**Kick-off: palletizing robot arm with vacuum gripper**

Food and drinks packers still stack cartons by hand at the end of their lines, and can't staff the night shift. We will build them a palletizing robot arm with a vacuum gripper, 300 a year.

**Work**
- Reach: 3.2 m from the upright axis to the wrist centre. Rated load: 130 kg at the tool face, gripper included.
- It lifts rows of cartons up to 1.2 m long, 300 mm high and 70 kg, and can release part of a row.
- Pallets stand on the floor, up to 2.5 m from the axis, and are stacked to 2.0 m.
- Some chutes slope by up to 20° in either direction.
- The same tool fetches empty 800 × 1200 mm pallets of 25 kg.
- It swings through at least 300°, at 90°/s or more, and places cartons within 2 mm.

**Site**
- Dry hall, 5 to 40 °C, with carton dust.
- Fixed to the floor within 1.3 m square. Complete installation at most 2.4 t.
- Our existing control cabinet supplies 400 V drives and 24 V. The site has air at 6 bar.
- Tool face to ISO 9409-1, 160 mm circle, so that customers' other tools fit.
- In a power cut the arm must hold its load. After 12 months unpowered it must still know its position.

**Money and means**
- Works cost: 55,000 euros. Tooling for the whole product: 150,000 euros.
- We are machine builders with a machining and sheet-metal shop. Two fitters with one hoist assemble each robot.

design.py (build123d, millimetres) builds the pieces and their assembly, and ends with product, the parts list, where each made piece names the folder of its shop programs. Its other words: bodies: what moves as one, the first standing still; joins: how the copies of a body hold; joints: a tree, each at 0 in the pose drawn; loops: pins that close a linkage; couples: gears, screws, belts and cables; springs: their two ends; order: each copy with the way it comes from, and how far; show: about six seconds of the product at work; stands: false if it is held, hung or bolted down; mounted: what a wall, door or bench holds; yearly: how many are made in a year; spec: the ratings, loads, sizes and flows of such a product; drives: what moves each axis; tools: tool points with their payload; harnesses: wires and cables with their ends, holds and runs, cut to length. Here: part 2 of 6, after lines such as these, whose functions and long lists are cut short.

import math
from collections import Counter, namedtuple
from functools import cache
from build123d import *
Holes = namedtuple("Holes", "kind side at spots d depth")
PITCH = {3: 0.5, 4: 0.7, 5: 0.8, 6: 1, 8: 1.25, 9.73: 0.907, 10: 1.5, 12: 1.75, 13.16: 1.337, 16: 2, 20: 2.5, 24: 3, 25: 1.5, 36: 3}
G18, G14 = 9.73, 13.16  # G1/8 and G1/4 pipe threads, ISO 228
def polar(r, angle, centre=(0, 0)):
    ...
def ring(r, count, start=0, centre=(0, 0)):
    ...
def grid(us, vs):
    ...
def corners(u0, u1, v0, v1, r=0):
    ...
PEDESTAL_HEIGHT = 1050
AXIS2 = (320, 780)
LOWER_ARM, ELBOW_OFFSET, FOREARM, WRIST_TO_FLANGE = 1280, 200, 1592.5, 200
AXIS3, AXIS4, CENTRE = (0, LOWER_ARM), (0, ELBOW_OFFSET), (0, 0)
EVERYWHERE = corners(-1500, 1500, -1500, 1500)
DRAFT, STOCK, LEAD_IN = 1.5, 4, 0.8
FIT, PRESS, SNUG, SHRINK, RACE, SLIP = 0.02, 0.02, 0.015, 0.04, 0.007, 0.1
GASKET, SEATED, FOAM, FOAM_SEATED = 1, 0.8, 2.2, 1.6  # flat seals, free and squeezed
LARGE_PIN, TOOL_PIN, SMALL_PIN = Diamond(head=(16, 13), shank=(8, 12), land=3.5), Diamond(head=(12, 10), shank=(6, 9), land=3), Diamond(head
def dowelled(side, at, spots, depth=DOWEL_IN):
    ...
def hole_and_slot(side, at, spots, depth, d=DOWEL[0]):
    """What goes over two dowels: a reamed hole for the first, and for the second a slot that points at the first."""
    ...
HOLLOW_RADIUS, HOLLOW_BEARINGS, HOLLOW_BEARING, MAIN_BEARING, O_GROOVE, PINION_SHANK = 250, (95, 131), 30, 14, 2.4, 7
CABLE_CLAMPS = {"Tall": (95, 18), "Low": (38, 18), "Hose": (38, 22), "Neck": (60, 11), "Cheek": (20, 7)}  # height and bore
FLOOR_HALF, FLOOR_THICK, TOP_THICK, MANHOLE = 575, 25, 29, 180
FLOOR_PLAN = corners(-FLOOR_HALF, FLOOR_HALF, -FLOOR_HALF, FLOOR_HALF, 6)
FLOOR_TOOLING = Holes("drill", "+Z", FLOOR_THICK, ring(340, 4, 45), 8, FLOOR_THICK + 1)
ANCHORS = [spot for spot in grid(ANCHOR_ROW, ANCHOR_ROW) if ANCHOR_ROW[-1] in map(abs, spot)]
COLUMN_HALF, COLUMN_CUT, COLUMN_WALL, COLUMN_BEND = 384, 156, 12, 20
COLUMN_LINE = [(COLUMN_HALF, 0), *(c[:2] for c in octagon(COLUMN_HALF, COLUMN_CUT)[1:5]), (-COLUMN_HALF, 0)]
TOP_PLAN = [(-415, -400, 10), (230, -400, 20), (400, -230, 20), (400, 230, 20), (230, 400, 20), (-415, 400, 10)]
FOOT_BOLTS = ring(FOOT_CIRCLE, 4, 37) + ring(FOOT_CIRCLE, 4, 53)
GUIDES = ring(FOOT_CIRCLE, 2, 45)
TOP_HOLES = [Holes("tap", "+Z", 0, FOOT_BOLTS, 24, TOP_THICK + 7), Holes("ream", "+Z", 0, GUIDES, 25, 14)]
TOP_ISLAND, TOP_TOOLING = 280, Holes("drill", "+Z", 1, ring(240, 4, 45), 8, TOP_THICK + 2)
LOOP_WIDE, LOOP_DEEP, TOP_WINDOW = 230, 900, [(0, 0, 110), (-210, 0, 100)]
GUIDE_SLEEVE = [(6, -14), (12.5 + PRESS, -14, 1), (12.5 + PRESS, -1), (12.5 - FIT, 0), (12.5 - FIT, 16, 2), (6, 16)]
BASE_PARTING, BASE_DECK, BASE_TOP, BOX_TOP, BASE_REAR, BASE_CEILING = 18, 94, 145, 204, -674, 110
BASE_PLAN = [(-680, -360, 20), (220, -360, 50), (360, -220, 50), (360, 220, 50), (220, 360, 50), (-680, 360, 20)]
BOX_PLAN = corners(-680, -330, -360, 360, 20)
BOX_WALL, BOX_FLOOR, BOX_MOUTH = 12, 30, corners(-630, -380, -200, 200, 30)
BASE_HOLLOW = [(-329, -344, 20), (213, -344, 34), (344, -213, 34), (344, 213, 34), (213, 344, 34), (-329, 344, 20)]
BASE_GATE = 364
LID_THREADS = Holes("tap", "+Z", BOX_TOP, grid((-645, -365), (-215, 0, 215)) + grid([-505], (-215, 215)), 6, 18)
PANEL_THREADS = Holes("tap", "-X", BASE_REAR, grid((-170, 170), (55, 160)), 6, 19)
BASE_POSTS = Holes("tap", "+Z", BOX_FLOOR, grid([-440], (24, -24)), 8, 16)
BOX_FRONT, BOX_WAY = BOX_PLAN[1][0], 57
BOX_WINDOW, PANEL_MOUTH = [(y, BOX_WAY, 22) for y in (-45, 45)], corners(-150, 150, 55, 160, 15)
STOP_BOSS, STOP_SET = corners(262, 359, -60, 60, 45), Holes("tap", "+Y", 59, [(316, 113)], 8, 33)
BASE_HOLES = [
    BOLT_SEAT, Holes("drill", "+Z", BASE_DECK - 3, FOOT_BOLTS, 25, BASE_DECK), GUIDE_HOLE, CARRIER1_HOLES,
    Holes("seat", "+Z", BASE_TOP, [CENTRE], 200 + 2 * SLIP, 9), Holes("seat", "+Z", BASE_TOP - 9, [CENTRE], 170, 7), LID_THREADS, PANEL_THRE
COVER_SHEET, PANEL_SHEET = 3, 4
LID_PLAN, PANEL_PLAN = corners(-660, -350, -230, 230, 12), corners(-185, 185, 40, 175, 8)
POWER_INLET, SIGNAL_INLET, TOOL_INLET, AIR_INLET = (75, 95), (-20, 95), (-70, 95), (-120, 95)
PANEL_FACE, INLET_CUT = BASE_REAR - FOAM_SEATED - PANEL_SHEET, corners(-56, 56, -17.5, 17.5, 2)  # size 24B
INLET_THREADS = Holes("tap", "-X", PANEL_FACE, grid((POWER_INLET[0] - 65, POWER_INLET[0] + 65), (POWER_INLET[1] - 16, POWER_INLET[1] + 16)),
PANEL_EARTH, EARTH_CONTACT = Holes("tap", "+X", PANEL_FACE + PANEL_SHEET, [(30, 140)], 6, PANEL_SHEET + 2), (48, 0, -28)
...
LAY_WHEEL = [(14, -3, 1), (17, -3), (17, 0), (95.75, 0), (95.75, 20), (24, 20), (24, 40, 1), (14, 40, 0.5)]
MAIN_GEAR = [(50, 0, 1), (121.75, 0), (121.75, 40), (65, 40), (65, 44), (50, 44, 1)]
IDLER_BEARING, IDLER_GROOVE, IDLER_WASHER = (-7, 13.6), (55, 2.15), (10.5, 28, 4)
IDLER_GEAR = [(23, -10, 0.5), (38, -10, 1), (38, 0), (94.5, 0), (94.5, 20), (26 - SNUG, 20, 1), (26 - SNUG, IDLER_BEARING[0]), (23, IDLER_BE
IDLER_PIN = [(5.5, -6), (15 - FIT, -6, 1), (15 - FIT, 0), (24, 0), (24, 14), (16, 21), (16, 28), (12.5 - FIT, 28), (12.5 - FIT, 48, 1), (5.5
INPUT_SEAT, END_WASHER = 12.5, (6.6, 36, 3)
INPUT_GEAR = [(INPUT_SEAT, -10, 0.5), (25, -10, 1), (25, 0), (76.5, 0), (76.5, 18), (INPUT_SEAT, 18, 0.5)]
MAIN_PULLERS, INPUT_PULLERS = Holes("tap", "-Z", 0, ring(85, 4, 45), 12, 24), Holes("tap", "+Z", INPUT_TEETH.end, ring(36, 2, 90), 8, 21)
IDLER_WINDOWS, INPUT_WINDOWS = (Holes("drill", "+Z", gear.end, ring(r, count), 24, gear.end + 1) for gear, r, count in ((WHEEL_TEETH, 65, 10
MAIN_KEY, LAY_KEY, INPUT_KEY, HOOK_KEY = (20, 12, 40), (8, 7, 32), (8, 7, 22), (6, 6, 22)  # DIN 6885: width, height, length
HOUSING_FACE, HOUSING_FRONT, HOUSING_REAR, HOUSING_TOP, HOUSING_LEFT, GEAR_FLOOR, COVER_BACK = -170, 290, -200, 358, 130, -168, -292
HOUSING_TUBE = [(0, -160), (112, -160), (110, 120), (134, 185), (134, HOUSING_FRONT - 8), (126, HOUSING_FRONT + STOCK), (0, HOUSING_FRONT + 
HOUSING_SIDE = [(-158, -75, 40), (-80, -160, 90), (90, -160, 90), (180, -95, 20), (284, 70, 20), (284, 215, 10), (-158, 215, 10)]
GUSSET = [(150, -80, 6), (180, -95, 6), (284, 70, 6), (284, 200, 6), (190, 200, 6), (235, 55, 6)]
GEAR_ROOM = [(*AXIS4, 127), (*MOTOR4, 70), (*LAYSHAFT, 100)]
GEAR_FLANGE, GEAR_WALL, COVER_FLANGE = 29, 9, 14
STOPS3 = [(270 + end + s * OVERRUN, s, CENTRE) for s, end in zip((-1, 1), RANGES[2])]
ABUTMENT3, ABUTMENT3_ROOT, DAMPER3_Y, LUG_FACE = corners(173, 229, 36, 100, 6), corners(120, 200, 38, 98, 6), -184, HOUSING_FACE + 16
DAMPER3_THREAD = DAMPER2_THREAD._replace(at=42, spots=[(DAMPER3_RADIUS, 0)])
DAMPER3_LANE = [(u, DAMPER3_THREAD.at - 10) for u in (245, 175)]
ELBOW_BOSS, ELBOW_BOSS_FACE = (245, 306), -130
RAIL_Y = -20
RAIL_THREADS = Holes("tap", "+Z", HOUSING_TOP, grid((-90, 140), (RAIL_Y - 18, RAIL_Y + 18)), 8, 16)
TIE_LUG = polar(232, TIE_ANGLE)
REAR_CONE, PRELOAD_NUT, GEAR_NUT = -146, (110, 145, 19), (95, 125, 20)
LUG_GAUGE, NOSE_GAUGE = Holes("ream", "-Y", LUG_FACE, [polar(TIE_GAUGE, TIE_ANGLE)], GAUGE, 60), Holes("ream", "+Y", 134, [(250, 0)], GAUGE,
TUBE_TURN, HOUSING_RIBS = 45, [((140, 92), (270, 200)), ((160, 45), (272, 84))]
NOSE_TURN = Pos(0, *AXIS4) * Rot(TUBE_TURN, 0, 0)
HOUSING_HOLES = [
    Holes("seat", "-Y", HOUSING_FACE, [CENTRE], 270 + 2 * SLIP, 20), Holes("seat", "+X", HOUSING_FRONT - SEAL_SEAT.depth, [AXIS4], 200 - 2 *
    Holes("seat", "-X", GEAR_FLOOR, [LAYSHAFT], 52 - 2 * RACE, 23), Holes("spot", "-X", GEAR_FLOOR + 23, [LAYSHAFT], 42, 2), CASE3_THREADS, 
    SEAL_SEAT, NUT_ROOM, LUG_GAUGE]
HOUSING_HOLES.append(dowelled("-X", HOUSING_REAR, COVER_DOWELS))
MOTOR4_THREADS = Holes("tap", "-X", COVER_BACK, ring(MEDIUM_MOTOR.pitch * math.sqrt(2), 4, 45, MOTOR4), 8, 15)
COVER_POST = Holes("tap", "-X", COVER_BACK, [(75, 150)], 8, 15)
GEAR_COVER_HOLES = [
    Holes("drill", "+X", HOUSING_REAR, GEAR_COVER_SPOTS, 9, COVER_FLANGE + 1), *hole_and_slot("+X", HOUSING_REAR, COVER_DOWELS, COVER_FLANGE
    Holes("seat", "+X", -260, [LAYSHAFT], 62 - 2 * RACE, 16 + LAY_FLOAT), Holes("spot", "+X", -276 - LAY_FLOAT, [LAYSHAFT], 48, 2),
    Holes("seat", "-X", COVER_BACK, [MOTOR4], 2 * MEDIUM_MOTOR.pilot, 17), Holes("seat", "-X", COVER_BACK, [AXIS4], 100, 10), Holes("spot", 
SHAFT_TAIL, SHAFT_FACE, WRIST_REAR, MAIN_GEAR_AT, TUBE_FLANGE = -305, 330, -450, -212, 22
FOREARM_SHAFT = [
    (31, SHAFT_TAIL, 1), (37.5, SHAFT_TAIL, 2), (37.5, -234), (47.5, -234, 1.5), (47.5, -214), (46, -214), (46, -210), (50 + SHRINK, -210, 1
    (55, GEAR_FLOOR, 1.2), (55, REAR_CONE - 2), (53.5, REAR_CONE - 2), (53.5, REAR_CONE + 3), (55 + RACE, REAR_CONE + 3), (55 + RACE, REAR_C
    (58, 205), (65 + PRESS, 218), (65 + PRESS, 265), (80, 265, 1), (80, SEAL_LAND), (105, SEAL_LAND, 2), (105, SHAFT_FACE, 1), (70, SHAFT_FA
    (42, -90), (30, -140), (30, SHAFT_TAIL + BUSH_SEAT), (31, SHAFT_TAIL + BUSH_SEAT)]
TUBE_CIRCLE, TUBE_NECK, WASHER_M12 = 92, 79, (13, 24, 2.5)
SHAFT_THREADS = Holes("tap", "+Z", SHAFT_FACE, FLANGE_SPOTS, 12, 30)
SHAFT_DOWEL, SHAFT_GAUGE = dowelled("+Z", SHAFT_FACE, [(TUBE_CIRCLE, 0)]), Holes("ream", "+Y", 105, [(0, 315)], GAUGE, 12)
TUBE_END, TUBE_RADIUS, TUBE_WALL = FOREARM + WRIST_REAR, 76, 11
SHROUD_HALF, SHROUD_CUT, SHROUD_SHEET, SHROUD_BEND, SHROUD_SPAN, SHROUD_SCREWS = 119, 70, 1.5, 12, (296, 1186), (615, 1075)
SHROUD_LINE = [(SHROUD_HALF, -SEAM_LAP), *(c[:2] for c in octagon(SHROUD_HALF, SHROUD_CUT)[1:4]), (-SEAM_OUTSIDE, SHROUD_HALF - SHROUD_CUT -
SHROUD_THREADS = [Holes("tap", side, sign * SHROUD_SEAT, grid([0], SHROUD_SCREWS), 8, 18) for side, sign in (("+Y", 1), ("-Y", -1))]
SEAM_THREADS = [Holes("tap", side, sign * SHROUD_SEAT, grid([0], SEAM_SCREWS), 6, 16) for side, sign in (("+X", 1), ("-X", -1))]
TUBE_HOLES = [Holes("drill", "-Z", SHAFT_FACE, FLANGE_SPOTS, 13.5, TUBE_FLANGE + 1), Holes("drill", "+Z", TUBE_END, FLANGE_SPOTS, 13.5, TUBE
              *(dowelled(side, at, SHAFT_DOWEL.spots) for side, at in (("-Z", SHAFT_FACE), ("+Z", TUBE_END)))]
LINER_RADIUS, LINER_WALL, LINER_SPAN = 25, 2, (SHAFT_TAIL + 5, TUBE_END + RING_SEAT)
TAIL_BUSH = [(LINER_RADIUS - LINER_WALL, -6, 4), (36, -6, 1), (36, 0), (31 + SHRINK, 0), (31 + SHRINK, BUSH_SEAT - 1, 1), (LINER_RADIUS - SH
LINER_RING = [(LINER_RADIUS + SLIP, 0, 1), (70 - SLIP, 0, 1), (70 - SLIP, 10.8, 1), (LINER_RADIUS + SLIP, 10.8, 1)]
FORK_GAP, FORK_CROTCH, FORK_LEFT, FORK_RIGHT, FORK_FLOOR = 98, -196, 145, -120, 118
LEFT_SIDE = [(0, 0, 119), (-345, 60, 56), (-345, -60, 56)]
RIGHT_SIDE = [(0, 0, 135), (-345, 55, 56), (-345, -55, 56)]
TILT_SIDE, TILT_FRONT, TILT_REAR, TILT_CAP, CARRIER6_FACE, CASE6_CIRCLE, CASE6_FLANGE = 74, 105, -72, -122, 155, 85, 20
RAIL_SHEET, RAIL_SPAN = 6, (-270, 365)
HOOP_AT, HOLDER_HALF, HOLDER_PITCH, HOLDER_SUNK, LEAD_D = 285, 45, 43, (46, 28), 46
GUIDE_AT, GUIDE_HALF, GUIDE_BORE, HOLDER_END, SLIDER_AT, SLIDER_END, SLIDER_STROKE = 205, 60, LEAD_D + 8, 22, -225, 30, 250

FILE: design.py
TRACK_THREADS = Holes("tap", "-Z", 0, grid((-245, -135, 35), [0]), 6, 12)
SLEEVE_NECK = LEAD_D / 2 + 10
HOSE_SLEEVE = [(LEAD_D / 2, -44, 1), (38, -44, 3), (38, -HOLDER_END), (SLEEVE_NECK, -HOLDER_END), (SLEEVE_NECK, HOLDER_END), (43, HOLDER_END), (43, 44, 2), (40, 44), (38, 70, 2),
               (LEAD_D / 2 + 6, 70), (LEAD_D / 2, HOLDER_END)]
HOOP_SHEET, HOOP_BEND, HOOP_WIDTH, HOOP_SPOTS = 4, 55, 64, grid((-16, 16), (-30, 30))
HOOP_LINE = [(10, 2), (85, 2), (175, 64), (175, 160), (-175, 160), (-175, 64), (-85, 2), (-10, 2)]
CARRIER_PLAN = [(280, 64, 10), (186, 64, 20), (52, -164, 50), (-190, -148, 100), (-400, -148), (-400, -216), (-200, -216, 60), (-60, -295, 30), (150, -295, 12), (160, -135, 40)]
CARRIER_THICK, JUNCTION, JUNCTION_SIZE = 8, (45, -232), (180, 110, 110)
CARRIER_KNEE, CARRIER_TURN, LEAD_CLAMP_HIGH = (-240, HOUSING_LEFT + CARRIER_THICK / 2), 45, 50
CARRIER_LINE = [(290, CARRIER_KNEE[1]), CARRIER_KNEE, polar(125, 180 - CARRIER_TURN, CARRIER_KNEE)]
LEAD_SEAT = Pos(*CARRIER_KNEE, -182) * Rot(0, 0, -CARRIER_TURN) * Pos(-85, CARRIER_THICK / 2, 0)
JUNCTION_PORTS = [("+Z", -169, (110, 172)), ("+Z", -169, (110, 208)), ("-X", -53, (172, -205)), ("-X", -53, (208, -205))]
JUNCTION_THREADS = Holes("tap", "-Y", HOUSING_LEFT + CARRIER_THICK, grid((JUNCTION[0] - 70, JUNCTION[0] + 70), (JUNCTION[1] - 35, JUNCTION[1] + 35)), 6, 14)
LEAD_CLAMP_THREADS = JUNCTION_THREADS._replace(at=0, spots=grid([0], (-20, 20)))
# Four of reducer 6's case screws hold the collar, which tilts with it; a swivel takes air and current across axis 6
COLLAR_RADIUS, COLLAR_SPAN, COLLAR_TAB, TAB_HALF, TAB_TOP = 95, (21, 66), -156, 24, 33
HOLDER_Y, HOLDER_LEVEL, HOSE_ARM_SHEET = -268, 108, 8
HOSE_ARM_LINE = [(-103, COLLAR_SPAN[0] - 4), (-178, COLLAR_SPAN[0] - 4), (HOLDER_Y + HOLDER_HALF + 4, 58), (HOLDER_Y + HOLDER_HALF + 4, HOLDER_LEVEL + 22)]
COLLAR_BORE = Holes("seat", "+Z", COLLAR_SPAN[1], [CENTRE], 152 + 2 * SLIP, 45.5)
COLLAR_THREADS = Holes("tap", "-Z", COLLAR_SPAN[0], grid((-11, 11), [-142]), 8, 15)
COLLAR_SPACER = (8.4, 13, WRIST_TO_FLANGE - TILT_FRONT - CASE6_FLANGE - COLLAR_SPAN[1])
COLLAR_HOLES = [Holes("spot", "-Z", COLLAR_SPAN[0], ring(CASE6_CIRCLE, 4, 45), 14, 19), Holes("drill", "-Z", COLLAR_SPAN[0] + 19, ring(CASE6_CIRCLE, 4, 45), 9, 27)]
HOSE_ARM_THREADS = Holes("tap", "-Y", HOLDER_Y + HOLDER_HALF, grid((-HOLDER_PITCH, HOLDER_PITCH), [HOLDER_LEVEL]), 8, 11)
RAIL_TAPS = Holes("tap", "+Z", RAIL_SHEET, [*ring(HOLDER_PITCH, 2, 90, (GUIDE_AT, 0)), *((HOOP_AT + x, y) for x, y in HOOP_SPOTS)], 6, 9)

# ---------------------------------------------------------------- gripper; z runs up to the flange, x along the bars
SWIVEL_HEIGHT, BAR_TOP, BAR_HEIGHT, BAR_WIDTH, BAR_Y = 100, -285, 66, 80, 90
CUP_PITCH, CUPS_IN_ROW, ZONES_IN_ROW = 66, 20, 5
BAR_END = CUP_PITCH * CUPS_IN_ROW / 2
CUP_ROW = [CUP_PITCH * (k + 0.5) - BAR_END for k in range(CUPS_IN_ROW)]
PARTITIONS = [2 * BAR_END * k / ZONES_IN_ROW - BAR_END for k in range(1, ZONES_IN_ROW)]
BAR_SECTION, BAR_ROOM = corners(-BAR_WIDTH / 2, BAR_WIDTH / 2, -BAR_HEIGHT, 0, 3), corners(-35, 35, 11 - BAR_HEIGHT, -19, 6)
# A partition goes in dry on a threaded rod. Sealant is pressed into its groove from below until it shows above; two set screws then close the ports and key it
PARTITION_THICK, PARTITION_GAP, PARTITION_GROOVE = 18, 0.6, (8.2, 3)
PARTITION_THREAD = Holes("tap", "+X", PARTITION_THICK / 2, [(0, -37)], 6, 9)
SEALANT_PORTS = [Holes("tap", "+Z", 0, grid(PARTITIONS, [0]), 8, 22), Holes("tap", "-Z", -BAR_HEIGHT, grid(PARTITIONS, [0]), 8, 14)]
SWIVEL = [(25, -SWIVEL_HEIGHT, 1), (69, -SWIVEL_HEIGHT, 1), (69, -79), (56, -79), (56, -35), (66, -35), (66, -20), (100, -20, 1), (100, 0, 1), (50 - FIT, 0), (50 - FIT, 6, 1), (25, 6, 1)]
SWIVEL_CIRCLE, SWIVEL_POST = ring(80, 12, -90), corners(-10, 10, -122, -104, 2)
SWIVEL_INLETS, SWIVEL_OUTLETS = ("-Y", -126, grid((-13, 13), [-47])), ("+X", 69, grid((20, -20), [-89]))
SWIVEL_THREADS, SWIVEL_DOWELS = Holes("tap", "-Z", -SWIVEL_HEIGHT, ring(46, 6), 10, 18), dowelled("-Z", -SWIVEL_HEIGHT, ring(56, 2, 90))
SWIVEL_HOLES = [Holes("drill", "+Z", 0, SWIVEL_CIRCLE[1:], 13.5, 21), Holes("ream", "+Z", 0, SWIVEL_CIRCLE[:1], *TOOL_PIN.shank), SWIVEL_THREADS, SWIVEL_DOWELS]
BRIDGE_SHEET, BRIDGE_BEND, BRIDGE_HALF, BRIDGE_LEG, BRIDGE_FOOT = 10, 30, 125, 195, 300
BRIDGE_LINE = [(s * x, z) for s, leg in ((-1, 1), (1, -1)) for x, z in ((BRIDGE_FOOT, BAR_TOP + 5), (BRIDGE_LEG, BAR_TOP + 5), (BRIDGE_LEG, -SWIVEL_HEIGHT - 5))[::leg]]
FOOT_SCREW_X, BAR_SCREW_Y, DECK_X, PORT_X = 272, 20, 60, (-520, -150, 0, 150, 520)
SKIRT_PLAN = [(-200, -185, 6), (200, -185, 6), (200, -SWIVEL_HEIGHT, 40), (-200, -SWIVEL_HEIGHT, 40)]
SKIRT_SPOTS = grid((-130, 0, 130), [-SWIVEL_HEIGHT - 5])
BRIDGE_FOOT_SPOTS = grid((-FOOT_SCREW_X, FOOT_SCREW_X), [s * BAR_Y + t * BAR_SCREW_Y for s in (-1, 1) for t in (-1, 1)])
BRIDGE_THREADS = [Holes("tap", "+Y", BRIDGE_HALF, SKIRT_SPOTS, 5, 13), Holes("tap", "-Y", -BRIDGE_HALF, SKIRT_SPOTS, 5, 13)]
BAR_DOWELS = dowelled("+Z", 0, ring(FOOT_SCREW_X, 2))
BRIDGE_SEATS = [(-SWIVEL_HEIGHT, SWIVEL_DOWELS.spots), *((BAR_TOP + BRIDGE_SHEET, grid((-FOOT_SCREW_X, FOOT_SCREW_X), [y])) for y in (-BAR_Y, BAR_Y))]
BRIDGE_DOWELS, BRIDGE_SLOTS = zip(*(hole_and_slot("+Z", at, spots, BRIDGE_SHEET + 0.5) for at, spots in BRIDGE_SEATS))
HOOK_X, HOOK_Z, HOOK_ANGLE, HOOK_SWING, HOOK_Y, HOOK_THICK, CROSS_THICK = 425, -238, 40, 130, 136, 10, 10
HOOK_PLAN = [(-45, -20, 12), (195, -17, 6), (195, -58, 2), (205, -58, 3), (222, -20, 12), (222, 17, 14), (-45, 20, 12)]
HOOK_SHAFT = [(0, -HOOK_Y - HOOK_THICK + 0.5), (10, -HOOK_Y - HOOK_THICK + 0.5, 0.5), (10, HOOK_Y + HOOK_THICK - 0.5, 0.5), (0, HOOK_Y + HOOK_THICK - 0.5)]
HOOK_FLATS, PILLOW_Y, PILLOW_PITCH, PILLOW_WIDTH, CROSS_PITCH, UNIT_SPOTS = 15, 123, 32, 25, (30, 70), grid((-30, 30), (-50, 50))
DECK_TOP, UNIT_FOOT = BAR_TOP + CROSS_THICK, 11
CROSS_WINDOW, DECK_WINDOW = corners(-22, 22, -35, 35, 12), corners(-45, 45, -35, 35, 12)
SHAFT_HEIGHT = HOOK_Z - DECK_TOP
PILLOW_PLAN = [(-42, -SHAFT_HEIGHT), (42, -SHAFT_HEIGHT), (42, UNIT_FOOT - SHAFT_HEIGHT, 2), (18, UNIT_FOOT - SHAFT_HEIGHT, 6.5), (18, 18, 16), (-18, 18, 16), (-18, UNIT_FOOT - SHAFT_HEIGHT, 6.5), (-42, UNIT_FOOT - SHAFT_HEIGHT, 2)]
PILLOW_HOLES = [Holes("ream", "+Z", PILLOW_WIDTH / 2, [CENTRE], 20.1, PILLOW_WIDTH + 1), Holes("drill", "-Y", -SHAFT_HEIGHT, grid((-PILLOW_PITCH, PILLOW_PITCH), [0]), 9, UNIT_FOOT + 1)]
UNIT_THREADS = Holes("tap", "+Z", DECK_TOP, UNIT_SPOTS, 8, 13)
PILLOW_THREADS = UNIT_THREADS._replace(spots=grid((-PILLOW_PITCH, PILLOW_PITCH), (-PILLOW_Y, PILLOW_Y)))
HOOK_THREADS = [Holes("tap", side, sign * HOOK_SHAFT[-1][1], [CENTRE], 6, 18) for side, sign in (("+Z", 1), ("-Z", -1))]
TERMINAL_HALF, TERMINAL_WIDTH, TERMINAL_TOP, PORT_LEVEL, TERMINAL_PORTS = 120, 40, -170, -200, (-88, -44, 0, 44, 88)
TERMINAL_ENDS, ELBOW_HIGH, ELBOW_OUT, ELBOW_ANGLES = [(-24, -184), (0, -184), (24, -184), (-18, -208), (18, -208)], 24, 22, (0, 40, 0, 140, 180)
SENSOR_LINE, SENSOR_OUT, DUCT_SPAN, DUCT_Y = [(1.5, -14), (1.5, 22), (58, 22)], 38, (480, 655), -116
GUIDE_X, GUIDE_SHEET, SENSOR_SHEET = (322, 352), 5, 3
GUIDE_LINE = [(BAR_Y - 15, BAR_TOP + 2.5), (200, BAR_TOP + 2.5), (200, BAR_TOP - 85)]
END_CAP_THICK, END_SPOTS = 5, grid((-28, 28), (-5.5, 5.5 - BAR_HEIGHT))
BAR_HOLES = [
    Holes("tap", "-Z", -BAR_HEIGHT, grid(CUP_ROW, [0]), G14, 14), Holes("tap", "+Z", 0, grid(PORT_X, [0]), G14, 22),
    Holes("tap", "+Z", 0, [(s * x, y) for s in (-1, 1) for x, y in [*grid([FOOT_SCREW_X], (-BAR_SCREW_Y, BAR_SCREW_Y)), *grid((DECK_X, HOOK_X - CROSS_PITCH[0], HOOK_X + CROSS_PITCH[0]), [CROSS_PITCH[1] - BAR_Y]), *grid(GUIDE_X, [0])]], 8, 13),
    Holes("tap", "+X", BAR_END, END_SPOTS, 5, 14), Holes("tap", "-X", -BAR_END, END_SPOTS, 5, 14), *SEALANT_PORTS, BAR_DOWELS]


# ================================================================ features
def level(axis, h):
    """The plane across an axis; its sketches read (y, z), (x, z) or (x, y)."""
    return {"X": Plane.YZ.offset(h), "Y": Plane.XZ.offset(-h), "Z": Plane.XY.offset(h)}[axis[-1]]


def way(side):
    return Vector(*(float(side[-1] == a) for a in "XYZ")) * (-1 if side[0] == "-" else 1)


def place(side, h, spot=CENTRE):
    """A location on a face, with z pointing to that side."""
    plane = level(side, h)
    return Location(Plane(plane.from_local_coords(spot), x_dir=plane.x_dir, z_dir=way(side)))


def shifted(a, b, c, inset):
    """Corner b moved to the left of the way a, b, c, and the angle by which that way turns left."""
    u, v = (b - a).normalized(), (c - b).normalized()
    turn = math.atan2(u.cross(v).Z, u.dot(v))
    return b + Vector(0, 0, 1).cross(u + v).normalized() * (inset / math.cos(turn / 2)), turn


def outline(plan, inset=0):
    """A face from corners (u, v, radius), anticlockwise."""
    points, stops = [Vector(*c[:2]) for c in plan], []
    for k, corner in enumerate(plan):
        a, b, c = points[k - 1], points[k], points[(k + 1) % len(plan)]
        tip, turn = shifted(a, b, c, inset)
        r = max(corner[2] - math.copysign(1, turn) * inset, 1) if corner[2:] and corner[2] else 0
        leg = r * math.tan(abs(turn) / 2)
        stops.append((tip - (b - a).normalized() * leg, tip + (c - b).normalized() * leg, -math.copysign(r, turn)))
    with BuildLine() as rim:
        for before, (start, end, r) in zip(stops[-1:] + stops, stops):
            Line(before[1], start)
            if r:
                RadiusArc(start, end, r)
    return Face(Wire(rim.edges()))


def belt(wheels, inset=0):
    """The face inside a belt round circles (u, v, radius), anticlockwise."""
    wheels = [(Vector(u, v), r - inset) for u, v, r in wheels]
    pairs = list(zip(wheels, wheels[1:] + wheels[:1]))
    normals = [math.degrees(math.atan2((b - a).Y, (b - a).X) - math.acos((ra - rb) / (b - a).length)) for (a, ra), (b, rb) in pairs]
    with BuildLine() as rim:
        for ((a, ra), (b, rb)), before, n in zip(pairs, normals[-1:] + normals, normals):
            CenterArc(a, ra, before, (n - before) % 360)
            Line(a + Vector(polar(ra, n)), b + Vector(polar(rb, n)))
    return Face(Wire(rim.edges()))


def disc(r, spot=CENTRE):
    return Face(Wire.make_circle(r, Plane((*spot, 0))))


def chamfered(profile):
    """The points (r, h) of a turned profile; a third number chamfers that corner."""
    points = []
    for k, corner in enumerate(profile):
        here = Vector(*corner[:2])
        near = [Vector(*profile[(k + s) % len(profile)][:2]) for s in (-1, 1)]
        points += [here + (n - here).normalized() * corner[2] for n in near] if corner[2:] else [here]
    return [(p.X, p.Y) for p in points]


def prism(axis, a, b, face, mode=Mode.ADD):
    extrude(level(axis, a) * face, amount=b - a, dir=way(axis), mode=mode)


def turned(profile, axis="Z", spot=CENTRE, mode=Mode.ADD):
    with BuildPart(mode=Mode.PRIVATE) as body:
        with BuildSketch(Plane.XZ):
            Polygon(*chamfered(profile), align=None)
        revolve(axis=Axis.Z)
    add(place(axis, 0, spot) * body.part, mode=mode)


def pad(axis, a, b, face, edge=0, mode=Mode.ADD):
    """A drafted boss that narrows from a to b, with its far edge rounded."""
    with BuildPart(mode=Mode.PRIVATE) as boss:
        extrude(face, amount=abs(b - a), dir=(0, 0, 1), taper=DRAFT)
        if edge:
            fillet(boss.edges().group_by(Axis.Z)[-1], edge)
    plane = level(axis, a)
    add(plane * (boss.part if plane.z_dir.dot(way(axis[-1])) * (b - a) > 0 else boss.part.mirror(Plane.XY)), mode=mode)


def tap_drill(d):
    return round(d - PITCH[d] + 0.01, 1)


def drill(*sets, turn=Pos()):
    """Cuts sets of holes as their tools leave them."""
    tools = []
    for kind, side, at, spots, d, depth in sets:
        if kind == "slot":
            tools.append(turn * Solid.extrude(level(side, at) * belt([(*spot, d / 2) for spot in spots]), -way(side) * depth))
            continue
        r, cone = d / 2, math.tan(math.radians(31)) * (d <= 25 and kind not in ("seat", "spot"))
        wall = [(r + LEAD_IN, 2), (r + LEAD_IN, 0), (r, -LEAD_IN), (r, -depth)] if kind == "seat" else [(r, 2), (r, -depth)]
        if kind == "tap":
            r = tap_drill(d) / 2
            wall += [(r, -depth), (r, -depth - 2 * PITCH[d])]
        elif kind == "ream":
            wall[-1] = (r, -depth - 1)
        with BuildPart(mode=Mode.PRIVATE) as tool:
            turned([(0, 2), *wall, (0, wall[-1][1] - r * cone)])
        tools += [turn * place(side, at, spot) * tool.part for spot in spots]
    add(tools, mode=Mode.SUBTRACT)


def pierce(axis, a, b, spots, d):
    extrude([level(axis, a) * disc(d / 2, spot) for spot in spots], amount=b - a, dir=way(axis), mode=Mode.SUBTRACT)


def strip(line, thick, bend):
    """The section of a bent sheet about its middle line."""
    sides = []
    for points in ([Vector(p) for p in line[::-1]], [Vector(p) for p in line]):
        points = [points[0] * 2 - points[1], *points, points[-1] * 2 - points[-2]]
        for a, b, c in zip(points, points[1:], points[2:]):
            tip, turn = shifted(a, b, c, thick / 2)
            sides.append((tip.X, tip.Y, 0 if abs(turn) < 1e-6 else bend + thick * (turn < 0)))
    return outline(sides[::-1])


def round_edges(sheet, r=1):
    """Rounds the cut edges of a bent sheet; its bend lines are smooth and stay."""
    faces, cut = [(face, face.edges()) for face in sheet.faces()], []
    for edge in sheet.edges():
        normals = [face.normal_at(edge @ 0.5) for face, rim in faces if any(edge.is_same(other) for other in rim)]
        if abs(normals[0].dot(normals[-1])) < 0.5:
            cut.append(edge)
    fillet(cut, r)


def teeth(gear):
    """Cuts involute teeth of 20 degrees into the blank; a tooth points along x."""
    m, z, shift, _, _, backlash = gear
    angle, pitch = math.radians(20), m * z / 2
    base, root, tip = pitch * math.cos(angle), pitch + m * (shift - 1.25), pitch + m * (shift + 1) - 0.01
    involute = lambda a: math.tan(a) - a
    half = lambda r: math.degrees((m * (math.pi / 2 + 2 * shift * math.tan(angle)) - backlash) / (2 * pitch) + involute(angle) - involute(math.acos(min(base / r, 1))))
    radii = [max(base, root) + (tip - max(base, root)) * k / 4 for k in range(5)]
    with BuildLine(mode=Mode.PRIVATE) as tooth:
        for s in (-1, 1):
            Spline(*(polar(r, s * half(r)) for r in radii))
            if root < base:
                Line(polar(root, s * half(root)), polar(base, s * half(base)))
        ThreePointArc(polar(tip, -half(tip)), (tip, 0), polar(tip, half(tip)))
        ThreePointArc(polar(root, half(root)), polar(root, 180 / z), polar(root, 360 / z - half(root)))
    rim = Wire([Rot(0, 0, 360 * k / z) * edge for k in range(z) for edge in tooth.wire().edges()])
    prism("Z", -100, 100, Face(rim), Mode.INTERSECT)


def keyway(key, r, a, b):
    prism("Z", a, b, outline(corners(0, r + 0.45 * key[1], -key[0] / 2, key[0] / 2)), Mode.SUBTRACT)


def key_plan(key, middle=0):
    return belt([(0, middle + s * (key[2] - key[0]) / 2, key[0] / 2) for s in (-1, 1)])


def skim(side, at, face, high=STOCK + 1):
    """Machines the stock off a face."""
    prism(side[-1], at, at + high * (-1 if side[0] == "-" else 1), face, Mode.SUBTRACT)


def swung(plan, angle, side, centre):
    """The plan of an abutment, turned to its end of the range."""
    return [(*tuple(Vector(centre) + Vector(u, side * v).rotate(Axis.Z, angle))[:2], *r) for u, v, *r in plan]


def stop_place(y, angle, side, centre):
    return Location(level("Y", y)) * Pos(*centre) * Rot(0, 0, angle) * Rot(90 - 90 * side, 0, 0)


def cast(body, room):
    add(body())
    add(room(), mode=Mode.SUBTRACT)


# ================================================================ pedestal
def make_floor_plate():
    with BuildPart() as plate:
        prism("Z", 0, FLOOR_THICK, outline(FLOOR_PLAN))
        pierce("Z", 0, FLOOR_THICK, ANCHORS, 25)
        pierce("Z", 0, FLOOR_THICK, [CENTRE], 2 * MANHOLE)
        drill(FLOOR_TOOLING)
    return plate.part


def make_column_half():
    with BuildPart() as half:
        prism("Z", FLOOR_THICK, PEDESTAL_HEIGHT - TOP_THICK, strip(COLUMN_LINE, COLUMN_WALL, COLUMN_BEND))
    return half.part


@cache
def top_plate_blank():
    with BuildPart() as plate:
        prism("Z", -TOP_THICK, 1, outline(TOP_PLAN) - belt(TOP_WINDOW))
    return plate.part


def make_top_plate():
    with BuildPart() as plate:
        add(top_plate_blank())
        skim("+Z", 0, outline(EVERYWHERE) - disc(TOP_ISLAND))
        drill(TOP_TOOLING, *TOP_HOLES)
    return plate.part


def make_guide_sleeve():
    with BuildPart() as sleeve:
        turned(GUIDE_SLEEVE)
    return sleeve.part


# ================================================================ base
@cache
def base_body():
    with BuildPart() as body:
        pad("Z", BASE_PARTING, BASE_DECK, outline(BASE_PLAN), 8)
        pad("Z", BASE_PARTING, BOX_TOP + STOCK, outline(BOX_PLAN))
        turned([(0, 80), (335, 80), (335, BASE_DECK + 2), (258, 124), (252, BASE_TOP + STOCK), (0, BASE_TOP + STOCK)])
        pad("Z", 80, STOP_SEAT[2], outline(STOP_BOSS, 1))
        pad("Z", BASE_PARTING, 44, outline(corners(340, BASE_GATE + STOCK, -45, 45, 3)))
        for a, b in zip(FOOT_BOLTS[:4], FOOT_BOLTS[4:]):
            pad("Z", BASE_PARTING, -STOCK, belt([(*a, 42), (*b, 42)]))
    return body.part


@cache
def base_room():
    """The ribbed underside, the cable window and the connector box"""
    with BuildPart() as room:
        pad("Z", BASE_PARTING, BASE_DECK - 13, outline(BASE_HOLLOW), 8)
        turned([(0, 60), (305, 60), (305, 82), (232, BASE_CEILING - STOCK), (0, BASE_CEILING - STOCK)])
        for angle in (45, 135, 225, 315):
            prism("Z", 0, BASE_CEILING, Rot(0, 0, angle) * outline(corners(236, 480, -8, 8, 6)), Mode.SUBTRACT)
        for x, y in FOOT_BOLTS:
            prism("Z", 0, BASE_CEILING, belt([(x, y, 22), (1.25 * x, 1.25 * y, 8)]), Mode.SUBTRACT)
        pierce("Z", 0, 36, GUIDES, 44)
        prism("Z", 0, BASE_CEILING, outline(STOP_BOSS), Mode.SUBTRACT)
        prism("Z", 60, BASE_TOP + 2 * STOCK, disc(68))
        prism("X", BOX_FRONT - 20, BOX_FRONT + 15, belt(BOX_WINDOW))
        pad("Z", BOX_FLOOR, BOX_TOP - 14, outline(corners(-662, BOX_FRONT - BOX_WALL, BOX_WALL - 360, 360 - BOX_WALL, 20)), 8)
        prism("Z", 150, BOX_TOP + 2 * STOCK, outline(BOX_MOUTH))
        prism("X", -690, -640, outline(PANEL_MOUTH))
        prism("X", -690, BASE_REAR, outline(PANEL_PLAN, -5))
    return room.part


def make_base():
    with BuildPart() as base:
        cast(base_body, base_room)
        skim("-Z", 0, outline(EVERYWHERE))
        skim("+Z", BOX_TOP, outline(EVERYWHERE))
        skim("+Z", BASE_TOP, disc(270))
        skim("-Z", BASE_CEILING, disc(224))
        skim("+X", BASE_GATE, outline(EVERYWHERE))
        with Locations(STOP_PLACE):
            Cylinder(STOP_SHANK, 2 * STOP_DEPTH, mode=Mode.SUBTRACT)
        drill(*BASE_HOLES)
    return base.part


def make_base_lid():
    with BuildPart() as lid:
        prism("Z", BOX_TOP, BOX_TOP + COVER_SHEET, outline(LID_PLAN))
        pierce("Z", BOX_TOP, BOX_TOP + COVER_SHEET, LID_THREADS.spots, 6.6)
    return lid.part


def make_foam_gasket(axis, at, plan, mouth, threads):
    """Washers in its holes keep the screws from crushing it."""
    with BuildPart() as gasket:
        prism(axis, at, at + FOAM, outline(plan) - outline(mouth))
        pierce(axis, at, at + FOAM, threads.spots, 12.5)
    return gasket.part


def make_lid_gasket():
    return make_foam_gasket("Z", BOX_TOP, LID_PLAN, BOX_MOUTH, LID_THREADS)


def make_panel_gasket():
    return make_foam_gasket("X", BASE_REAR - FOAM, PANEL_PLAN, PANEL_MOUTH, PANEL_THREADS)


def make_foam_seal(axis, a, b, face, *ways):
    """Slit from below, so that it goes over the harness; its window squeezes it shut."""
    with BuildPart() as seal:
        prism(axis, a, b, face)
        for u, v, d in ways:
            prism(axis, a, b, disc(d / 2, (u, v)) + outline(corners(u - 0.5, u + 0.5, v - 90, v)), Mode.SUBTRACT)
    return seal.part


def make_box_seal():
    return make_foam_seal("X", BOX_FRONT - BOX_WALL, BOX_FRONT, belt(BOX_WINDOW, -4), *((y, BOX_WAY, CABLE_CLAMPS[kind][1]) for (_, y), kind in zip(BASE_POSTS.spots, ("Low", "Hose"))))


def make_connector_plate():
    span = ("X", PANEL_FACE, PANEL_FACE + PANEL_SHEET)
    with BuildPart() as plate:
        prism(*span, outline(PANEL_PLAN))
        prism(*span, Pos(*POWER_INLET) * outline(INLET_CUT), Mode.SUBTRACT)
        pierce(*span, [SIGNAL_INLET, TOOL_INLET, AIR_INLET], 20.5)
        pierce(*span, PANEL_THREADS.spots, 6.6)
        drill(INLET_THREADS, PANEL_EARTH)
    return plate.part


def make_cable_sleeve():
    with BuildPart() as sleeve:
        turned(CABLE_SLEEVE)
    return sleeve.part


def make_stop_pin():
    with BuildPart() as pin:
        turned(STOP_PIN)
    return pin.part

def make_sync_plate():
    """Its notch stands under the skirt's rear boss when axis 1 is at zero."""
    tip = SYNC_LINE[-1][0]
    with BuildPart() as plate:
        prism("Y", -16, 16, strip(SYNC_LINE, COVER_SHEET, COVER_SHEET))
        prism("Z", 0, 80, outline([(tip - 7, 0, 1), (tip + 1, -8), (tip + 1, 8)]), Mode.SUBTRACT)
        pierce("X", HOLLOW_RADIUS, HOLLOW_RADIUS + COVER_SHEET, SYNC_THREADS.spots, 6.6)
    return plate.part


# ================================================================ frame
def tub_side(foot, lip, shoulder):
    return [(x, z, 24) for x, z in [(foot, TUB_REAR[-1][1]), (lip, TUB_LIP), (shoulder, TUB_SHOULDER), *TUB_REAR]]


@cache
def frame_body():
    with BuildPart() as body:
        loft([level("Y", y) * outline(tub_side(*front), -y * math.tan(math.radians(DRAFT))) for y, *front in TUB_ROWS], ruled=True)
        pad("Y", 0, 52, outline(tub_side(*TUB_ROWS[0][1:])), 8)
        pad("Y", 0, 76, outline(corners(FRAME_REAR - 10, -255, 555, 738, 14)), 6)
        pad("Y", 0, CHEEK_BACK, belt([(*AXIS2, CHEEK_RADIUS), (150, 420, 46), (345, 420, 46)]), 12)
        for stop in STOPS2:
            for side in (70, -28):
                pad("Y", 0, side, outline(swung(ABUTMENT2, *stop)[::stop[1]], -1))
        turned([(0, SKIRT_BOTTOM - STOCK), (SKIRT_RADIUS, SKIRT_BOTTOM - STOCK), (SKIRT_RADIUS, FRAME_FLOOR - 2), (0, FRAME_FLOOR + 8)])
        for side in (-20, 20):  # the lug that meets the stop pin
            pad("Y", 0, side, outline(corners(-362, -280, SKIRT_BOTTOM - STOCK, 350, 6)), 3)
        pad("Y", 0, -236, outline(corners(-228, -150, SKIRT_BOTTOM + 2, 384, 12)), 6)
        pad("Y", 0, -320, outline(corners(-215, -100, 358, 404, 12)))
        pad("Y", 0, 274, outline(corners(MOTOR1[0] - 95, MOTOR1[0] + 95, 340, MOTOR1_SEAT + 10, 14)), 4)
        pad("Y", 0, BOARD_FACE + STOCK, outline(BOARD_BOX))
        for spot in SHOE_THREADS.spots:
            pad("Y", FRAME_RIGHT + 10, SHOE_THREADS.at, disc(26, spot), 4)
        for spot, r in FRAME_BOSSES:
            pad("Y", FRAME_RIGHT + 10, SHOE_THREADS.at, disc(r, spot), 4)
        pad("Y", 0, -226, outline(SKIRT_MARK), 2)
        pad("Y", -70, -145, outline(RATING_PAD))
    return body.part


@cache
def frame_room():
    left = CHEEK_FACE - STOCK
    plan = lambda a, b, c, d: [(-420, left), (-420, -290), (-262, -290), (-235, -311), (d, -311), (c, -244), (b, -122), (a, left)]
    with BuildPart() as room:
        loft([level("Z", z) * outline(plan(*front)) for z, front in ((FRAME_FLOOR, (368, 338, 246, 100)), (TUB_LIP - 12, (440, 418, 330, 150)), (800, (440, 418, 250, 135)))], ruled=True)
        prism("Y", -345, left, outline([(310, TUB_LIP - 14, 45), (600, TUB_LIP - 14), (600, 1020), (40, 1020), (40, 790), (240, 790)]))
        for stop in STOPS2:
            prism("Y", -28, left, outline(swung(ABUTMENT2, *stop)[::stop[1]]) - disc(204, AXIS2), Mode.SUBTRACT)
        prism("Y", 0, CHEEK_BACK + 5, disc(156, AXIS2))
        turned([(0, 270), (277, 270), (277, FRAME_SEAT - STOCK), (211, FRAME_SEAT - STOCK), (211, FRAME_SEAT + 20), (82, FRAME_SEAT + 20), (82, FRAME_FLOOR + 30, 12), (0, FRAME_FLOOR + 30)])
        prism("Z", FRAME_SEAT, MOTOR1_SEAT + 20, disc(21, MOTOR1))
        pad("Y", BOARD_FACE - 20, POCKET_BACK, outline(BOARD_BOX, 16), 0)
        prism("Y", BOARD_FACE - 22, BOARD_FACE + 10, outline(HATCH_MOUTH))
        prism("Y", 0, 70, outline(BOARD_WINDOW))
    return room.part


def make_frame():
    with BuildPart() as frame:
        cast(frame_body, frame_room)
        skim("-Z", SKIRT_BOTTOM, outline(EVERYWHERE))
        skim("+Y", BOARD_FACE, outline(EVERYWHERE))
        skim("+Z", MOTOR1_SEAT, outline(corners(MOTOR1[0] - 120, MOTOR1[0] + 100, MOTOR1[1] - 84, 320, 20)), 12)
        skim("-X", FRAME_REAR, outline(corners(-400, 100, 400, 800)), 20)
        for lane in GLAND_LANES:
            skim("+Y", GLAND_Y - GLAND_FLAT, belt([(*spot, 10) for spot in lane]), 100)
        drill(*FRAME_HOLES)
        for stop in STOPS2:
            drill(DAMPER2_THREAD, turn=stop_place(-2, *stop))
        with Locations(*(Rot(0, 0, a) * place("+X", SKIRT_RADIUS, *SKIRT_THREAD.spots) for a in SKIRT_HOLE_ANGLES)):
            Cylinder(SKIRT_THREAD.d / 2, 2 * SKIRT_THREAD.depth, mode=Mode.SUBTRACT)
    return frame.part


# ================================================================ balancer
@cache
def balancer_body():
    with BuildPart() as body:
        turned([(0, CAN_REAR - STOCK), (170, CAN_REAR - STOCK), (170, CAN_REAR + 30), (CAN_RADIUS, CAN_REAR + 48), (CAN_RADIUS, CAN_FRONT - 2), (70, CAN_FRONT + 1), (66, CAN_NOSE + STOCK), (0, CAN_NOSE + STOCK)], "X")
        fillet(body.edges().filter_by(GeomType.CIRCLE).filter_by_position(Axis.X, CAN_FRONT - 3, CAN_FRONT - 1), 22)
        for s in (-1, 1):
            pad("Y", s * 100, s * (JOURNAL_START - 6), disc(58), 6)
            pad("Y", s * 100, s * JOURNAL_END, disc(JOURNAL + 6))
    return body.part


@cache
def balancer_room():
    run_out, wall = CAN_REAR + CAN_BORE.depth, CAN_BORE.d / 2 + 1
    with BuildPart() as room:
        turned([(0, CAN_REAR - 10), (CAN_CORE, CAN_REAR - 10), (CAN_CORE, run_out - 4), (wall, run_out), (wall, SPRING_SEAT, 2), *SPRING_SEATS, (36, CAN_NOSE + 10), (0, CAN_NOSE + 10)], "X")
    return room.part


def make_balancer_housing():
    with BuildPart() as can:
        cast(balancer_body, balancer_room)
        skim("-X", CAN_REAR, outline(EVERYWHERE))
        skim("+X", CAN_NOSE, outline(EVERYWHERE))
        for side in ("+Y", "-Y"):
            turned([(JOURNAL + PRESS, JOURNAL_START), (45, JOURNAL_START), (45, JOURNAL_END + 1), (JOURNAL + PRESS, JOURNAL_END + 1)], side, mode=Mode.SUBTRACT)
        drill(*CAN_HOLES)
    return can.part


def make_end_plate():
    with BuildPart() as plate:
        prism("X", CAN_REAR - END_PLATE_THICK, CAN_REAR, outline([(*spot, 40) for spot in ring(176, 8, 22.5)]))
        pierce("X", CAN_REAR - END_PLATE_THICK, CAN_REAR, END_THREADS.spots, 12)
        drill(JACK_THREAD)
    return plate.part


@cache
def piston_body():
    with BuildPart() as body:
        turned(PISTON)
    return body.part


@cache
def piston_room():
    with BuildPart() as room:
        turned([(0, -5), (25, -5), (25, 35), (30, 38), (30, 46), (0, 46)])
    return room.part


def make_piston():
    with BuildPart() as piston:
        cast(piston_body, piston_room)
        skim("-Z", 0, outline(EVERYWHERE))
        prism("Z", 0, PISTON_SEAT, outline(EVERYWHERE) - disc(PISTON_RADIUS), Mode.SUBTRACT)
        prism("Z", *BAND_GROOVE, outline(EVERYWHERE) - disc(GUIDE_BAND[0] / 2), Mode.SUBTRACT)
        drill(*PISTON_HOLES)
    return piston.part


def make_pull_rod():
    with BuildPart() as rod:
        turned(ROD)
    return rod.part


def make_rod_guide():
    with BuildPart() as guide:
        turned(ROD_GUIDE)
        drill(GUIDE_HOLES)
    return guide.part


@cache
def rod_eye_body():
    with BuildPart() as body:
        for s in (-1, 1):
            pad("Z", 0, s * (EYE_WIDTH / 2 + 2), disc(EYE_RADIUS))
            pad("Z", 0, s * (EYE_WIDTH / 2 - 1), outline(EYE_PLAN))
    return body.part


@cache
def rod_eye_room():
    with BuildPart() as room:
        prism("Z", -EYE_WIDTH / 2 - 5, EYE_WIDTH / 2 + 5, disc(EYE_SHOULDER / 2 - 3))
    return room.part


def make_rod_eye():
    with BuildPart() as eye:
        cast(rod_eye_body, rod_eye_room)
        skim("+Z", EYE_WIDTH / 2, outline(EVERYWHERE))
        skim("-Z", -EYE_WIDTH / 2, outline(EVERYWHERE))
        skim("-X", -EYE_SHANK, outline(EVERYWHERE))
        drill(*EYE_HOLES)
        pierce("Z", EYE_BEARING / 2, EYE_BEARING / 2 + EYE_GROOVE[1], [CENTRE], EYE_GROOVE[0])
    return eye.part


def make_eye_pin():
    with BuildPart() as pin:
        turned(EYE_PIN)
        drill(PIN_HOLES)
    return pin.part


def make_eye_spacer():
    with BuildPart() as spacer:
        turned(EYE_SPACER)
    return spacer.part


@cache
def trunnion_block_body():
    with BuildPart() as body:
        pad("Z", -2, BLOCK_WIDTH, outline(BLOCK_PLAN))
    return body.part


@cache
def trunnion_block_room():
    with BuildPart() as room:
        turned([(0, -5), (35, -5), (35, BLOCK_SEAT - 2), (33, BLOCK_SEAT - 2), (33, 39, 2), (0, 39)])
    return room.part


def make_trunnion_block():
    with BuildPart() as block:
        cast(trunnion_block_body, trunnion_block_room)
        skim("-Z", 0, outline(EVERYWHERE))
        skim("+X", BLOCK_FOOT, outline(EVERYWHERE))
        drill(*BLOCK_HOLES)
    return block.part


# ================================================================ lower arm
def arm_section(z, rear, front, outer, inner, facet, wall=0):
    """Widest on the parting, with a broad facet between the front and the outer side."""
    deep = inner - ARM_PARTING
    lean, r = 0.06 * deep, min(0.55 * deep, 26)
    if wall:
        return level("Z", z) * outline([(rear + 14, outer, 30), (front - facet, outer, 30), (front - 2, ARM_PARTING - 22, 20), (front - lean - 2, inner, 20), (rear + lean, inner, 20)], wall)
    return level("Z", z) * outline([(rear, ARM_PARTING), (rear + 14, outer, 30), (front - facet, outer, 30), (front - 2, ARM_PARTING - 22, 30), (front, ARM_PARTING), (front - lean, inner, r), (rear + lean, inner, r)])


@cache
def lower_arm_body():
    with BuildPart() as body:
        loft([arm_section(*row) for row in ARM_ROWS])
        head = belt([(*AXIS3, HEAD_RADIUS), (-125, 1235, 85)])
        pad("Y", ARM_PARTING, HEAD_OUTSIDE, head, 22)
        pad("Y", ARM_PARTING, ARM_PARTING + STOCK, head)
        pad("Y", ARM_PARTING, ARM_PARTING - 26, outline(corners(-30, 30, ARM_GATE - 20, ARM_GATE + STOCK, 3)))
        pad("Y", *INNER_LUG, belt(HUB_PLATE), 5)
        pad("Y", INNER_LUG[0] + 5, HUB_FACE + STOCK, disc(141))
        prism("Y", OUTER_LUG[0] - STOCK, OUTER_LUG[1], belt([(*CRANK_PIN, 55), (-45, 205, 45)]) - disc(132))
        pad("Y", -340, ARM_CLAMP_FACE, disc(40, ARM_CLAMP), 4)
        pad("Y", -360, LIFTING_THREAD.at, disc(18, *LIFTING_THREAD.spots), 3)
        pad("Y", INNER_LUG[0] + 5, LUG_BOSS - 2, disc(29, CRANK_PIN))
        pad("Y", -100, 20, outline(swung(corners(205, 257, -33, 33, 8), DAMPER2_LUG, 1, CENTRE)), 3)
        pad("Y", -230, DAMPER3_Y + 25, outline(swung(corners(177, 225, -23, 23, 8), 270, 1, AXIS3)), 3)
    return body.part


@cache
def lower_arm_room():
    with BuildPart() as room:
        loft([arm_section(z - 8 * (k == 0), rear, front - FOOT_SWELL.get(z, 0), *row, ARM_WALL) for k, (z, rear, front, *row) in enumerate(ARM_ROWS[:-1])])
        prism("Y", INNER_LUG[0], 0, belt(HUB_PLATE), Mode.SUBTRACT)
        prism("Y", -400, ARM_PARTING - 28, belt(HEAD_POCKET, -ARM_WALL), Mode.SUBTRACT)
        prism("Y", -400, 0, disc(158, AXIS3), Mode.SUBTRACT)
        prism("Y", -246, 0, outline(swung(corners(140, 232, -36, 36, 12), 270, 1, AXIS3)), Mode.SUBTRACT)
        prism("Y", -110, -40, disc(46))
        prism("Y", HUB_FACE - 3, -40, disc(90))
        prism("Y", -240, -170, belt(ARM_WINDOW))
        prism("Y", -300, -220, disc(46, AXIS3))
        pad("Y", -380, ARM_PARTING - HUB_THICK - STOCK, belt(HEAD_POCKET), 8)
    return room.part


def make_lower_arm():
    with BuildPart() as arm:
        cast(lower_arm_body, lower_arm_room)
        skim("+Y", HUB_FACE, disc(150))
        skim("+Y", ARM_PARTING, disc(150, AXIS3), 25)
        skim("-Y", OUTER_LUG[0], disc(52, CRANK_PIN))
        skim("+Z", ARM_GATE, outline(EVERYWHERE))
        drill(*ARM_HOLES)
    return arm.part


# ================================================================ arm housing
@cache
def arm_housing_body():
    with BuildPart() as body:
        turned(HOUSING_TUBE, "X", AXIS4)
        pad("Y", 0, -138, outline(HOUSING_SIDE), 6)
        pad("Y", 0, HOUSING_LEFT + STOCK, outline(GUSSET))
        pad("Y", -95, HOUSING_FACE - STOCK, disc(172))
        pad("Y", -95, LUG_FACE, belt([(*TIE_LUG, 22), (0.6 * TIE_LUG[0], 0.6 * TIE_LUG[1], 34)]), 4)
        for stop in STOPS3:
            for plan, top in ((ABUTMENT3, DAMPER3_Y - 27), (ABUTMENT3_ROOT, LUG_FACE)):
                pad("Y", -95, top, outline(swung(plan, *stop)[::stop[1]]))
        pad("Y", 0, ELBOW_BOSS_FACE, belt([(*ELBOW_BOSS, 40), (ELBOW_BOSS[0] - 6, 230, 44)]), 6)
        for rib in HOUSING_RIBS:
            pad("Y", -130, -149, belt([(*spot, 7) for spot in rib]), 3)
        for x, _ in RAIL_THREADS.spots[::2]:
            for side in (RAIL_Y - 36, RAIL_Y + 36):
                pad("Y", 0, side, outline(corners(x - 18, x + 18, 280, HOUSING_TOP + STOCK, 5)))
        prism("X", HOUSING_REAR - STOCK, HOUSING_REAR + 20, belt(GEAR_ROOM, -GEAR_FLANGE))
        prism("X", HOUSING_REAR, GEAR_FLOOR + 14, belt(GEAR_ROOM, -GEAR_WALL))
        prism("X", GEAR_FLOOR, GEAR_FLOOR + 32, disc(44, LAYSHAFT))
    return body.part


@cache
def arm_housing_room():
    with BuildPart() as room:
        prism("Y", -116, 150, outline([(-142, -70, 30), (-72, -144, 80), (85, -144, 80), (150, -82, 20), (236, 56, 20), (215, 150, 10), (-142, 150, 10)]))
        prism("Y", -70, 150, outline([(-152, -200), (150, -200), (150, -82), (60, 0), (-152, 0)]))
        prism("Y", -70, 10, outline(corners(-170, -140, -200, -10)))
        prism("X", 100, 300, outline(corners(-72, 92, -200, 30, 25)))
        turned(HOUSING_TUBE, "X", AXIS4, Mode.SUBTRACT)
        prism("X", GEAR_FLOOR, GEAR_FLOOR + 32, disc(44, LAYSHAFT), Mode.SUBTRACT)
        prism("Y", -180, -114, disc(130))
        turned([(0, -210), (79, -210), (79, REAR_CONE + 50), (98, REAR_CONE + 68), (98, 120), (108, 160), (108, 190), (93, 204), (93, 300), (0, 300)], "X", AXIS4)
        prism("X", -210, GEAR_FLOOR, belt(GEAR_ROOM))
    return room.part


def make_arm_housing():
    with BuildPart() as housing:
        cast(arm_housing_body, arm_housing_room)
        skim("-Y", HOUSING_FACE, disc(176))
        skim("+X", HOUSING_FRONT, outline(EVERYWHERE))
        skim("-X", HOUSING_REAR, outline(EVERYWHERE))
        skim("+Y", HOUSING_LEFT, outline(corners(130, 310, -120, 70)))
        skim("+Z", HOUSING_TOP, outline(corners(-120, 170, -70, 40)), 8)
        drill(*HOUSING_HOLES)
        drill(NOSE_GAUGE, turn=NOSE_TURN)
        for stop in STOPS3:
            skim("-Y", DAMPER3_Y + 27, belt([(*spot, 10) for spot in swung(DAMPER3_LANE, *stop)]), 60)
            drill(DAMPER3_THREAD, turn=stop_place(DAMPER3_Y, *stop))
    return housing.part


@cache
def gear_cover_body():
    with BuildPart() as body:
        pad("X", HOUSING_REAR + STOCK, HOUSING_REAR - COVER_FLANGE, belt(GEAR_ROOM, -GEAR_FLANGE), 2)
        pad("X", HOUSING_REAR, COVER_BACK - STOCK, belt(GEAR_ROOM, -GEAR_WALL - 1), 6)
        for spot in MOTOR4_THREADS.spots:
            pad("X", HOUSING_REAR, COVER_BACK - STOCK, disc(14, spot))
    return body.part


@cache
def gear_cover_room():
    with BuildPart() as room:
        pad("X", HOUSING_REAR + 2 * STOCK, COVER_BACK + 16, belt(GEAR_ROOM, -1), 6)
        pad("X", COVER_BACK, -260, disc(42, LAYSHAFT), 3, Mode.SUBTRACT)
        for spot in MOTOR4_THREADS.spots + COVER_POST.spots:
            pad("X", COVER_BACK, COVER_BACK + 25, disc(18, spot), mode=Mode.SUBTRACT)
        pad("X", -255, COVER_BACK + 20, disc(26, LAYSHAFT), 3)
    return room.part


def make_gear_cover():
    with BuildPart() as cover:
        cast(gear_cover_body, gear_cover_room)
        skim("+X", HOUSING_REAR, outline(EVERYWHERE))
        skim("-X", COVER_BACK, outline(EVERYWHERE))
        drill(*GEAR_COVER_HOLES)
    return cover.part


def make_forearm_shaft():
    with BuildPart() as shaft:
        turned(FOREARM_SHAFT)
        prism("X", 50 - 0.6 * MAIN_KEY[1], 60, key_plan(MAIN_KEY, MAIN_GEAR_AT + 23), Mode.SUBTRACT)
        drill(SHAFT_THREADS, SHAFT_DOWEL, SHAFT_GAUGE)
    return shaft.part


def make_main_gear():
    with BuildPart() as gear:
        turned(MAIN_GEAR)
        keyway(MAIN_KEY, 50, 0, 44)
        drill(MAIN_PULLERS)
        teeth(MAIN_TEETH)
    return gear.part


def make_pinion_shaft():
    with BuildPart() as shaft:
        turned(PINION_SHAFT)
        prism("X", 14 - 0.6 * LAY_KEY[1], 20, key_plan(LAY_KEY, -21), Mode.SUBTRACT)
        teeth(SHAFT_TEETH)
    return shaft.part


def make_lay_wheel():
    with BuildPart() as wheel:
        turned(LAY_WHEEL)
        keyway(LAY_KEY, 14, -3, 40)
        teeth(LAY_TEETH)
    return wheel.part


def make_fine_pinion():
    with BuildPart() as pinion:
        turned(FINE_PINION)
        teeth(FINE_TEETH)
    return pinion.part


def make_motor_pinion():
    with BuildPart() as pinion:
        turned(MOTOR_PINION)
        teeth(PINION_TEETH)
    return pinion.part


def make_idler_gear():
    with BuildPart() as gear:
        turned(IDLER_GEAR)
        pierce("Z", IDLER_BEARING[1], IDLER_BEARING[1] + IDLER_GROOVE[1], [CENTRE], IDLER_GROOVE[0])
        drill(IDLER_WINDOWS)
        teeth(WHEEL_TEETH)
    return gear.part


def make_input_gear():
    with BuildPart() as gear:
        turned(INPUT_GEAR)
        keyway(INPUT_KEY, INPUT_SEAT, -10, 18)
        drill(INPUT_PULLERS, INPUT_WINDOWS)
        teeth(INPUT_TEETH)
    return gear.part


def make_idler_pin():
    with BuildPart() as pin:
        turned(IDLER_PIN)
    return pin.part


@cache
def forearm_tube_body():
    end = lambda z, s: [(0, z - s * 9), (76, z - s * 9), (78, z - s * STOCK), (105, z - s * 3), (105, z + s * (TUBE_FLANGE + 2)), (TUBE_NECK - 0.5, z + s * (TUBE_FLANGE + 2)), (TUBE_RADIUS, z + s * 60)]
    with BuildPart() as body:
        turned(end(SHAFT_FACE, 1) + end(TUBE_END, -1)[::-1])
        for holes in SHROUD_THREADS + SEAM_THREADS:
            for spot in holes.spots:
                pad(holes.side[-1], 0, holes.at, disc(2 * holes.d, spot), holes.d / 4)
    return body.part


@cache
def forearm_tube_room():
    with BuildPart() as room:
        prism("Z", SHAFT_FACE - 12, TUBE_END + 12, disc(TUBE_RADIUS - TUBE_WALL))
    return room.part


def make_forearm_tube():
    with BuildPart() as tube:
        cast(forearm_tube_body, forearm_tube_room)
        for z, s in ((SHAFT_FACE, -1), (TUBE_END, 1)):
            turned([(0, z + s * 6), (70 - SLIP, z + s * 6, LEAD_IN), (70 - SLIP, z), (110, z), (110, z + s * 12), (0, z + s * 12)], mode=Mode.SUBTRACT)
            prism("Z", z - s * TUBE_FLANGE, z - s * (TUBE_FLANGE + 3), disc(110) - disc(TUBE_NECK), Mode.SUBTRACT)
        drill(*TUBE_HOLES)
    return tube.part


def make_liner():
    with BuildPart() as liner:
        prism("Z", *LINER_SPAN, disc(LINER_RADIUS) - disc(LINER_RADIUS - LINER_WALL))
    return liner.part


def make_tail_bush():
    with BuildPart() as bush:
        turned(TAIL_BUSH)
    return bush.part


def make_liner_ring():
    with BuildPart() as support:
        turned(LINER_RING)
    return support.part

def make_forearm_cover():
    with BuildPart() as cover:
        prism("Z", *SHROUD_SPAN, strip(SHROUD_LINE, SHROUD_SHEET, SHROUD_BEND))
        pierce("Y", 100, 130, SHROUD_THREADS[0].spots, 9)
        pierce("Y", 100, 130, SHAFT_GAUGE.spots, 11)
        pierce("X", -130, 130, SEAM_THREADS[0].spots, 7)
    return cover.part


# ================================================================ wrist
@cache
def wrist_fork_body():
    with BuildPart() as body:
        pad("Y", 0, FORK_LEFT + STOCK, belt(LEFT_SIDE, -3))
        pad("Y", 0, FORK_RIGHT - STOCK, belt(RIGHT_SIDE, -3))
        turned([(0, WRIST_REAR - STOCK), (105, WRIST_REAR - STOCK), (106, WRIST_REAR + 60), (0, WRIST_REAR + 60)], "X")
    return body.part
